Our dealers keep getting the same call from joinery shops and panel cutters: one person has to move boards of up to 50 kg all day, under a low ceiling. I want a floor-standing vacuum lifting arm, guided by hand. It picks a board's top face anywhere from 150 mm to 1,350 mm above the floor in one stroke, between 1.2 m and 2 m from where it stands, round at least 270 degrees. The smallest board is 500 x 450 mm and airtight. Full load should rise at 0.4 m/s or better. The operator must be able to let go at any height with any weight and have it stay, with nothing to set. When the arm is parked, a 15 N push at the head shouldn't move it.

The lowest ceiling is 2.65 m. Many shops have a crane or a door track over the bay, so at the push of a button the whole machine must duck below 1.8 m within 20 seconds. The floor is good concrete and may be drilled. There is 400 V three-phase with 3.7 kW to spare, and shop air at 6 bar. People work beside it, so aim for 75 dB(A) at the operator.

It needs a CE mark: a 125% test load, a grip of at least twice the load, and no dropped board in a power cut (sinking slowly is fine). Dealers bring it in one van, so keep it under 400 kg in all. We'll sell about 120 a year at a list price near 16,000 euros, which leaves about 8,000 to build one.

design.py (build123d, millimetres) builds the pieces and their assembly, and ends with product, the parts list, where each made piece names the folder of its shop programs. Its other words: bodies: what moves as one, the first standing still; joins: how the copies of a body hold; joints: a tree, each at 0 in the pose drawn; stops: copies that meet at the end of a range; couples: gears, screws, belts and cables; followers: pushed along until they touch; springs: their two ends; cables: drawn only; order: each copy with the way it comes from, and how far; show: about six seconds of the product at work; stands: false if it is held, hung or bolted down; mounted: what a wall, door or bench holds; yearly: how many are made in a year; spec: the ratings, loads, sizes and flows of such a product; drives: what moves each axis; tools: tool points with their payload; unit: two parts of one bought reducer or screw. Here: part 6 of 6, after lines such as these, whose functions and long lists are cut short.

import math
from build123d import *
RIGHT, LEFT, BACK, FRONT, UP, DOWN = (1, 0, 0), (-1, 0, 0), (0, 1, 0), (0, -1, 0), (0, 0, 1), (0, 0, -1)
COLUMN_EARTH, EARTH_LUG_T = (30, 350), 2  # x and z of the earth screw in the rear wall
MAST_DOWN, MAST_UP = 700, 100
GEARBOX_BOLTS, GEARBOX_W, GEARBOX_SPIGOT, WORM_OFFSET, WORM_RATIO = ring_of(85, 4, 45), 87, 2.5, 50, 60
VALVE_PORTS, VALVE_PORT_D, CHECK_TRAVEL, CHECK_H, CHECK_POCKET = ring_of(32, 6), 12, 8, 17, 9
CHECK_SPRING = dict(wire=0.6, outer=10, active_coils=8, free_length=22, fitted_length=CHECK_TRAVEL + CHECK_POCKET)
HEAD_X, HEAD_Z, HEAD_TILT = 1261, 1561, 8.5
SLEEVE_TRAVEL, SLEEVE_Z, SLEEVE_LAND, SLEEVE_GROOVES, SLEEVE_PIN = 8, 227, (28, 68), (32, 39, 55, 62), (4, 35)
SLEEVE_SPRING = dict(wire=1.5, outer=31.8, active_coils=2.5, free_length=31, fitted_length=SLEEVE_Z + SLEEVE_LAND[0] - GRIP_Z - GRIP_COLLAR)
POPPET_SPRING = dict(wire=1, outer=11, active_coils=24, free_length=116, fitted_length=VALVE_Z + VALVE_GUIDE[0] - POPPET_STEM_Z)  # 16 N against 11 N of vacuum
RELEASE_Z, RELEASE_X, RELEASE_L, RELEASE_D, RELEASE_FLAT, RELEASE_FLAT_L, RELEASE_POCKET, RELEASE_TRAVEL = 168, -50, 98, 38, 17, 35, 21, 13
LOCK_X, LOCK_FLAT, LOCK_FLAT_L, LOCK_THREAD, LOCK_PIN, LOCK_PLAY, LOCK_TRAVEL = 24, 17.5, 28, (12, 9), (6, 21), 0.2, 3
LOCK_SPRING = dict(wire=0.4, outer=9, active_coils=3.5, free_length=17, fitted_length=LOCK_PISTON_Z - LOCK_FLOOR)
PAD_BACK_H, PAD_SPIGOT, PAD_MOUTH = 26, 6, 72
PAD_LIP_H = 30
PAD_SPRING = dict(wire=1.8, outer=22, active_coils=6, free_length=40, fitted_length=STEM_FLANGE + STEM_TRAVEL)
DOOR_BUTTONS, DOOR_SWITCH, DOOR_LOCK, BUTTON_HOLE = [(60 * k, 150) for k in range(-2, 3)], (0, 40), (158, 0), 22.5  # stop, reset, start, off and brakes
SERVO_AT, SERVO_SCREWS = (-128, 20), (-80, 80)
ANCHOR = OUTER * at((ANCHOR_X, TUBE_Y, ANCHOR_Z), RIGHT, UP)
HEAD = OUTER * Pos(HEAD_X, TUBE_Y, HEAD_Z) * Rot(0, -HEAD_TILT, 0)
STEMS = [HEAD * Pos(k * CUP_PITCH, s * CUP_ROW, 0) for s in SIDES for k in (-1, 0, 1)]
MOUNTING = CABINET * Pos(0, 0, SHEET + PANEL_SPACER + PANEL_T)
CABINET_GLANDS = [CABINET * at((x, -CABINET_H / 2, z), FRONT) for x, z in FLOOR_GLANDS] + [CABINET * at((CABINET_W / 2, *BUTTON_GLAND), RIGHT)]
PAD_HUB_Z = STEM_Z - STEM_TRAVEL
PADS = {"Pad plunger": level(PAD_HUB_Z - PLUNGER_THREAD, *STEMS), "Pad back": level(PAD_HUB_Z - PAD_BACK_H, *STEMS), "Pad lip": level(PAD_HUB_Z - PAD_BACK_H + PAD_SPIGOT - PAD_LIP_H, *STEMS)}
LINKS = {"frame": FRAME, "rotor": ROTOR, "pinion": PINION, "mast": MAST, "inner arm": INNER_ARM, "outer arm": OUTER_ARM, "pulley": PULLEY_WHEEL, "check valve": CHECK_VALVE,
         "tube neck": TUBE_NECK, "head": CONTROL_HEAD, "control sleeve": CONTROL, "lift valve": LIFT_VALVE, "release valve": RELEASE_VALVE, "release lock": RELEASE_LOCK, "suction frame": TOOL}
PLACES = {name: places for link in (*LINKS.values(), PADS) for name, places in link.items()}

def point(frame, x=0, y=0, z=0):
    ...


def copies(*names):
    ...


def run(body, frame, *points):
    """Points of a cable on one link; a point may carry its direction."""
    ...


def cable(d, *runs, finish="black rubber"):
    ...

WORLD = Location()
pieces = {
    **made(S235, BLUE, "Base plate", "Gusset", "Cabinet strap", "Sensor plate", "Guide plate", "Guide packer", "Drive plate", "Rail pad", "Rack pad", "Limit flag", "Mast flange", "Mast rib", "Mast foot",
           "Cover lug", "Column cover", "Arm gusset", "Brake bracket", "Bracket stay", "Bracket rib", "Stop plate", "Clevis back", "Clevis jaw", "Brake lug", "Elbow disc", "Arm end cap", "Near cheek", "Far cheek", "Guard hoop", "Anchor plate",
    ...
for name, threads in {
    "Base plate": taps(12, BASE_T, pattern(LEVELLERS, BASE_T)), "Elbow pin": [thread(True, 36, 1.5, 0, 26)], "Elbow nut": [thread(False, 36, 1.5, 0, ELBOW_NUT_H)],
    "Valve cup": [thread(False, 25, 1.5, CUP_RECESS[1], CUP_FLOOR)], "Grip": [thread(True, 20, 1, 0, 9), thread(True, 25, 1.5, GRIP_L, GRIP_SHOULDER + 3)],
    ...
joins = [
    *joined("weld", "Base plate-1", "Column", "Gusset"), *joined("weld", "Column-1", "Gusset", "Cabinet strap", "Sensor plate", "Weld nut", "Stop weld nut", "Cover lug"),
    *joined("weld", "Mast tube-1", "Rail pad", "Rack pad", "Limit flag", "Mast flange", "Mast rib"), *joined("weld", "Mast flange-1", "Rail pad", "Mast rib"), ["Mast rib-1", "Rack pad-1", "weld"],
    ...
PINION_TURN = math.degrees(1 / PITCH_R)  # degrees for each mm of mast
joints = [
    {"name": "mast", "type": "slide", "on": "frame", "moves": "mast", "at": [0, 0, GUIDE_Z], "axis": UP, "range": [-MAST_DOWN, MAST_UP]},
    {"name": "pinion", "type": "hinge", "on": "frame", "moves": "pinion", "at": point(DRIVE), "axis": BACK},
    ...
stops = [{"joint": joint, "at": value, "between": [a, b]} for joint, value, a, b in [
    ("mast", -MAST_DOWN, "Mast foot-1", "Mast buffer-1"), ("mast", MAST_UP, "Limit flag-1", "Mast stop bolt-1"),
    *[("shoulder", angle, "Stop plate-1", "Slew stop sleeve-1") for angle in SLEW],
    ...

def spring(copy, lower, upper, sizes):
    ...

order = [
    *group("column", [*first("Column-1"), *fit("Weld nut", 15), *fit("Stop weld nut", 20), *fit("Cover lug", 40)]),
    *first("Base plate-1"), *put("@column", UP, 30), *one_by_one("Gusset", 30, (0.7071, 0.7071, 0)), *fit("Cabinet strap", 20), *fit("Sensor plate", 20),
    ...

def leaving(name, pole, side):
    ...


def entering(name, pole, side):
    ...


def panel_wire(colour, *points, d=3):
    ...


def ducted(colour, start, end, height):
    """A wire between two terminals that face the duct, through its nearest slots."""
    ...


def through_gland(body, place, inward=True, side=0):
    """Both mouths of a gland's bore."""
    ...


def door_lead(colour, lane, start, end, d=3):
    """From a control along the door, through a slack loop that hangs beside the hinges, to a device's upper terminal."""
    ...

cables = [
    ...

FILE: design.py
    panel_wire("black", leaving("Motor breaker", 3, 1), (-20, 190, 38), (14, 188, 36), entering("Control breaker", 1, 1), d=4),
    ducted("black", ("Motor breaker", 2, -1), ("Contactor", 4, -1), 14),
    ducted("black", ("Contactor", 2, -1), ("Terminal strip", 27, 1), 20),
    ducted("brown", ("Control breaker", 2, -1), ("Power supply", 4, -1), 26),
    panel_wire("brown", leaving("Control breaker", 1, -1), (10, 45, 50), (-60, 40, 90), (SERVO_AT[0] + 27, SERVO_AT[1] + 20, 110, LEFT)),
    panel_wire("blue", leaving("Power supply", 1, 1), (90, 195, 53), entering("Safety relay", 3, 1)),
    ducted("blue", ("Power supply", 1, -1), ("Brake valve", 2, 1), 32),
    ducted("blue", ("Safety relay", 2, -1), ("Terminal strip", 20, 1), 38),
    ducted("blue", ("Contactor", 1, -1), ("Terminal strip", 30, 1), 44),
    panel_wire("blue", leaving("Safety relay", 1, 1), (80, 208, 60), (-90, 205, 90), (SERVO_AT[0] + 14, SERVO_AT[1] + 72, 120, FRONT)),
    panel_wire("blue", leaving("Terminal strip", 1, 1), (-60, -75, 60), (SERVO_AT[0] + 27, SERVO_AT[1] - 50, 110, LEFT)),
    *[door_lead("blue", lane, (x + 7, y - 14, 187), end)
      for lane, (x, y), end in zip(range(2, 7), DOOR_BUTTONS, (("Safety relay", 2), ("Safety relay", 1), ("Contactor", 4), ("Terminal strip", 8), ("Brake valve", 2)))],
    *[cable(3, run("frame", MOUNTING, leaving("Terminal strip", pole, -1), *route), run("frame", stud, (14, 0, 3, LEFT)), finish="green plastic")
      for stud, pole, route in zip(PLACES["Earth stud"], (6, 8), ([(-45, -232, 12)], [(-40, -205, 60), (-150, -215, 110), (-185, -195, 170), (-160, -222, 205), (-95, -215, 212), (-85, -195, 222)]))],
    cable(3, run("frame", MOUNTING, leaving("Terminal strip", 5, -1), (-75, -196, 45)), through_gland("frame", CABINET_GLANDS[3], False), run("frame", WORLD, (-160, 160, 280), (-110, 180, 330), (-30, 130, COLUMN_EARTH[1])),
          run("frame", PLACES["Earth lug"][0], (14, 0, 2, LEFT)), finish="green plastic"),
]

product = {
    "name": "Vacuum tube lifter with powered column and folding jib",
    "yearly": 120,
    "pieces": pieces,
    "bodies": {**{name: copies(*link) for name, link in LINKS.items()}, **{f"pad {k}": [f"{name}-{k}" for name in PADS] for k in range(1, 7)}},
    "joins": joins,
    "joints": joints,
    "stops": stops,
    "couples": [{"follows": "pinion", "drive": "mast", "ratio": PINION_TURN, "between": ["Pinion shaft-1", "Rack-1"]},
                {"follows": "rotor", "drive": "pinion", "ratio": WORM_RATIO, "between": ["Gearbox worm-1", "Gearbox wheel-1"], "unit": True}],
    "followers": [{"joint": "lift valve", "between": ["Poppet stem-1", "Sleeve pin-1"], "toward": -1}],
    "springs": [spring("Sleeve spring-1", "head", "control sleeve", SLEEVE_SPRING), spring("Sleeve spring-2", "control sleeve", "head", SLEEVE_SPRING),
                spring("Poppet spring-1", "lift valve", "head", POPPET_SPRING), spring("Lock spring-1", "head", "release lock", LOCK_SPRING), spring("Check spring-1", "outer arm", "check valve", CHECK_SPRING),
                *[spring(f"Pad spring-{k}", f"pad {k}", "suction frame", PAD_SPRING) for k in range(1, 7)]],
    # Mast: the gearbox's 68 N m on a pitch radius of 24, less a tenth for rack and guides, at 1,430 rpm; the peak is the servo drive's torque limit.
    "drives": [{"joint": "mast", "by": ["Servo motor-1", "Servo rotor-1"], "rated": 2500, "peak": 3600, "speed": 60, "brake": True},
               {"joint": "lift", "by": ["Lift tube collar-1", "Lift tube neck-1"], "rated": 790, "peak": 815, "speed": 550}],
    "tools": [{"on": "Beam-1", "at": point(HEAD, z=PAD_HUB_Z - PAD_BACK_H + PAD_SPIGOT - PAD_LIP_H), "payload_kg": 50}],
    "cables": cables,
    "order": order,
    "show": [{"move": {"check valve": CHECK_TRAVEL, "release lock": LOCK_TRAVEL}, "seconds": 0.1},
             {"move": {"shoulder": -35, "elbow": -30, "mast": -250}, "seconds": 1},
             {"move": {"lift": 900, "tube bend": HEAD_TILT, "pulley": 360, "control sleeve": SLEEVE_TRAVEL}, "seconds": 1.2},
             {"move": {"release lock": 0}, "seconds": 0.1},
             {"move": {"release": RELEASE_TRAVEL, "control sleeve": 0}, "seconds": 0.3},
             {"move": {"release lock": LOCK_TRAVEL, "control sleeve": -SLEEVE_TRAVEL}, "seconds": 0.2},
             {"move": {"lift": 250, "pulley": 100, "mast": MAST_UP}, "seconds": 1.2},
             {"move": {"shoulder": 25, "elbow": 70, "swivel": 90, "control sleeve": 0}, "seconds": 1.2},
             {"move": {"lift": 1000, "pulley": 400, "control sleeve": SLEEVE_TRAVEL}, "seconds": 1},
             {"move": {"release lock": 0}, "seconds": 0.1},
             {"move": {"release": 0, "control sleeve": 0}, "seconds": 0.3},
             {"move": {"release lock": LOCK_TRAVEL, "control sleeve": -SLEEVE_TRAVEL}, "seconds": 0.2},
             {"move": {"shoulder": 0, "elbow": 0, "mast": 0, "lift": 0, "tube bend": 0, "pulley": 0, "swivel": 0}, "seconds": 1.4},
             {"move": {"control sleeve": 0, "check valve": 0}, "seconds": 0.2}],
    "stands": False,
    "mounted": copies("Base plate", "Floor anchor", "Stand leg"),  # the base is anchored; the blower's stand only rests on the same floor
    "spec": {"grams": 310000,
             "volts": 400, "watts": 3700,
             "work": [{"drive": "mast", "by": "motor", "out": "mast", "travel": MAST_DOWN + MAST_UP, "newtons": 490, "rated": 2500}],
             "loads": [{"on": "Beam-1", "newtons": 490, "way": DOWN}],
             "flows": [{"of": "air", "bar": -0.7, "in": point(STEMS[0], z=PAD_HUB_Z - PAD_BACK_H), "out": point(ANCHOR, z=5),
                        "open": {"check valve": CHECK_TRAVEL, "release": RELEASE_TRAVEL, "control sleeve": -SLEEVE_TRAVEL}, "bore": 6}]},
}
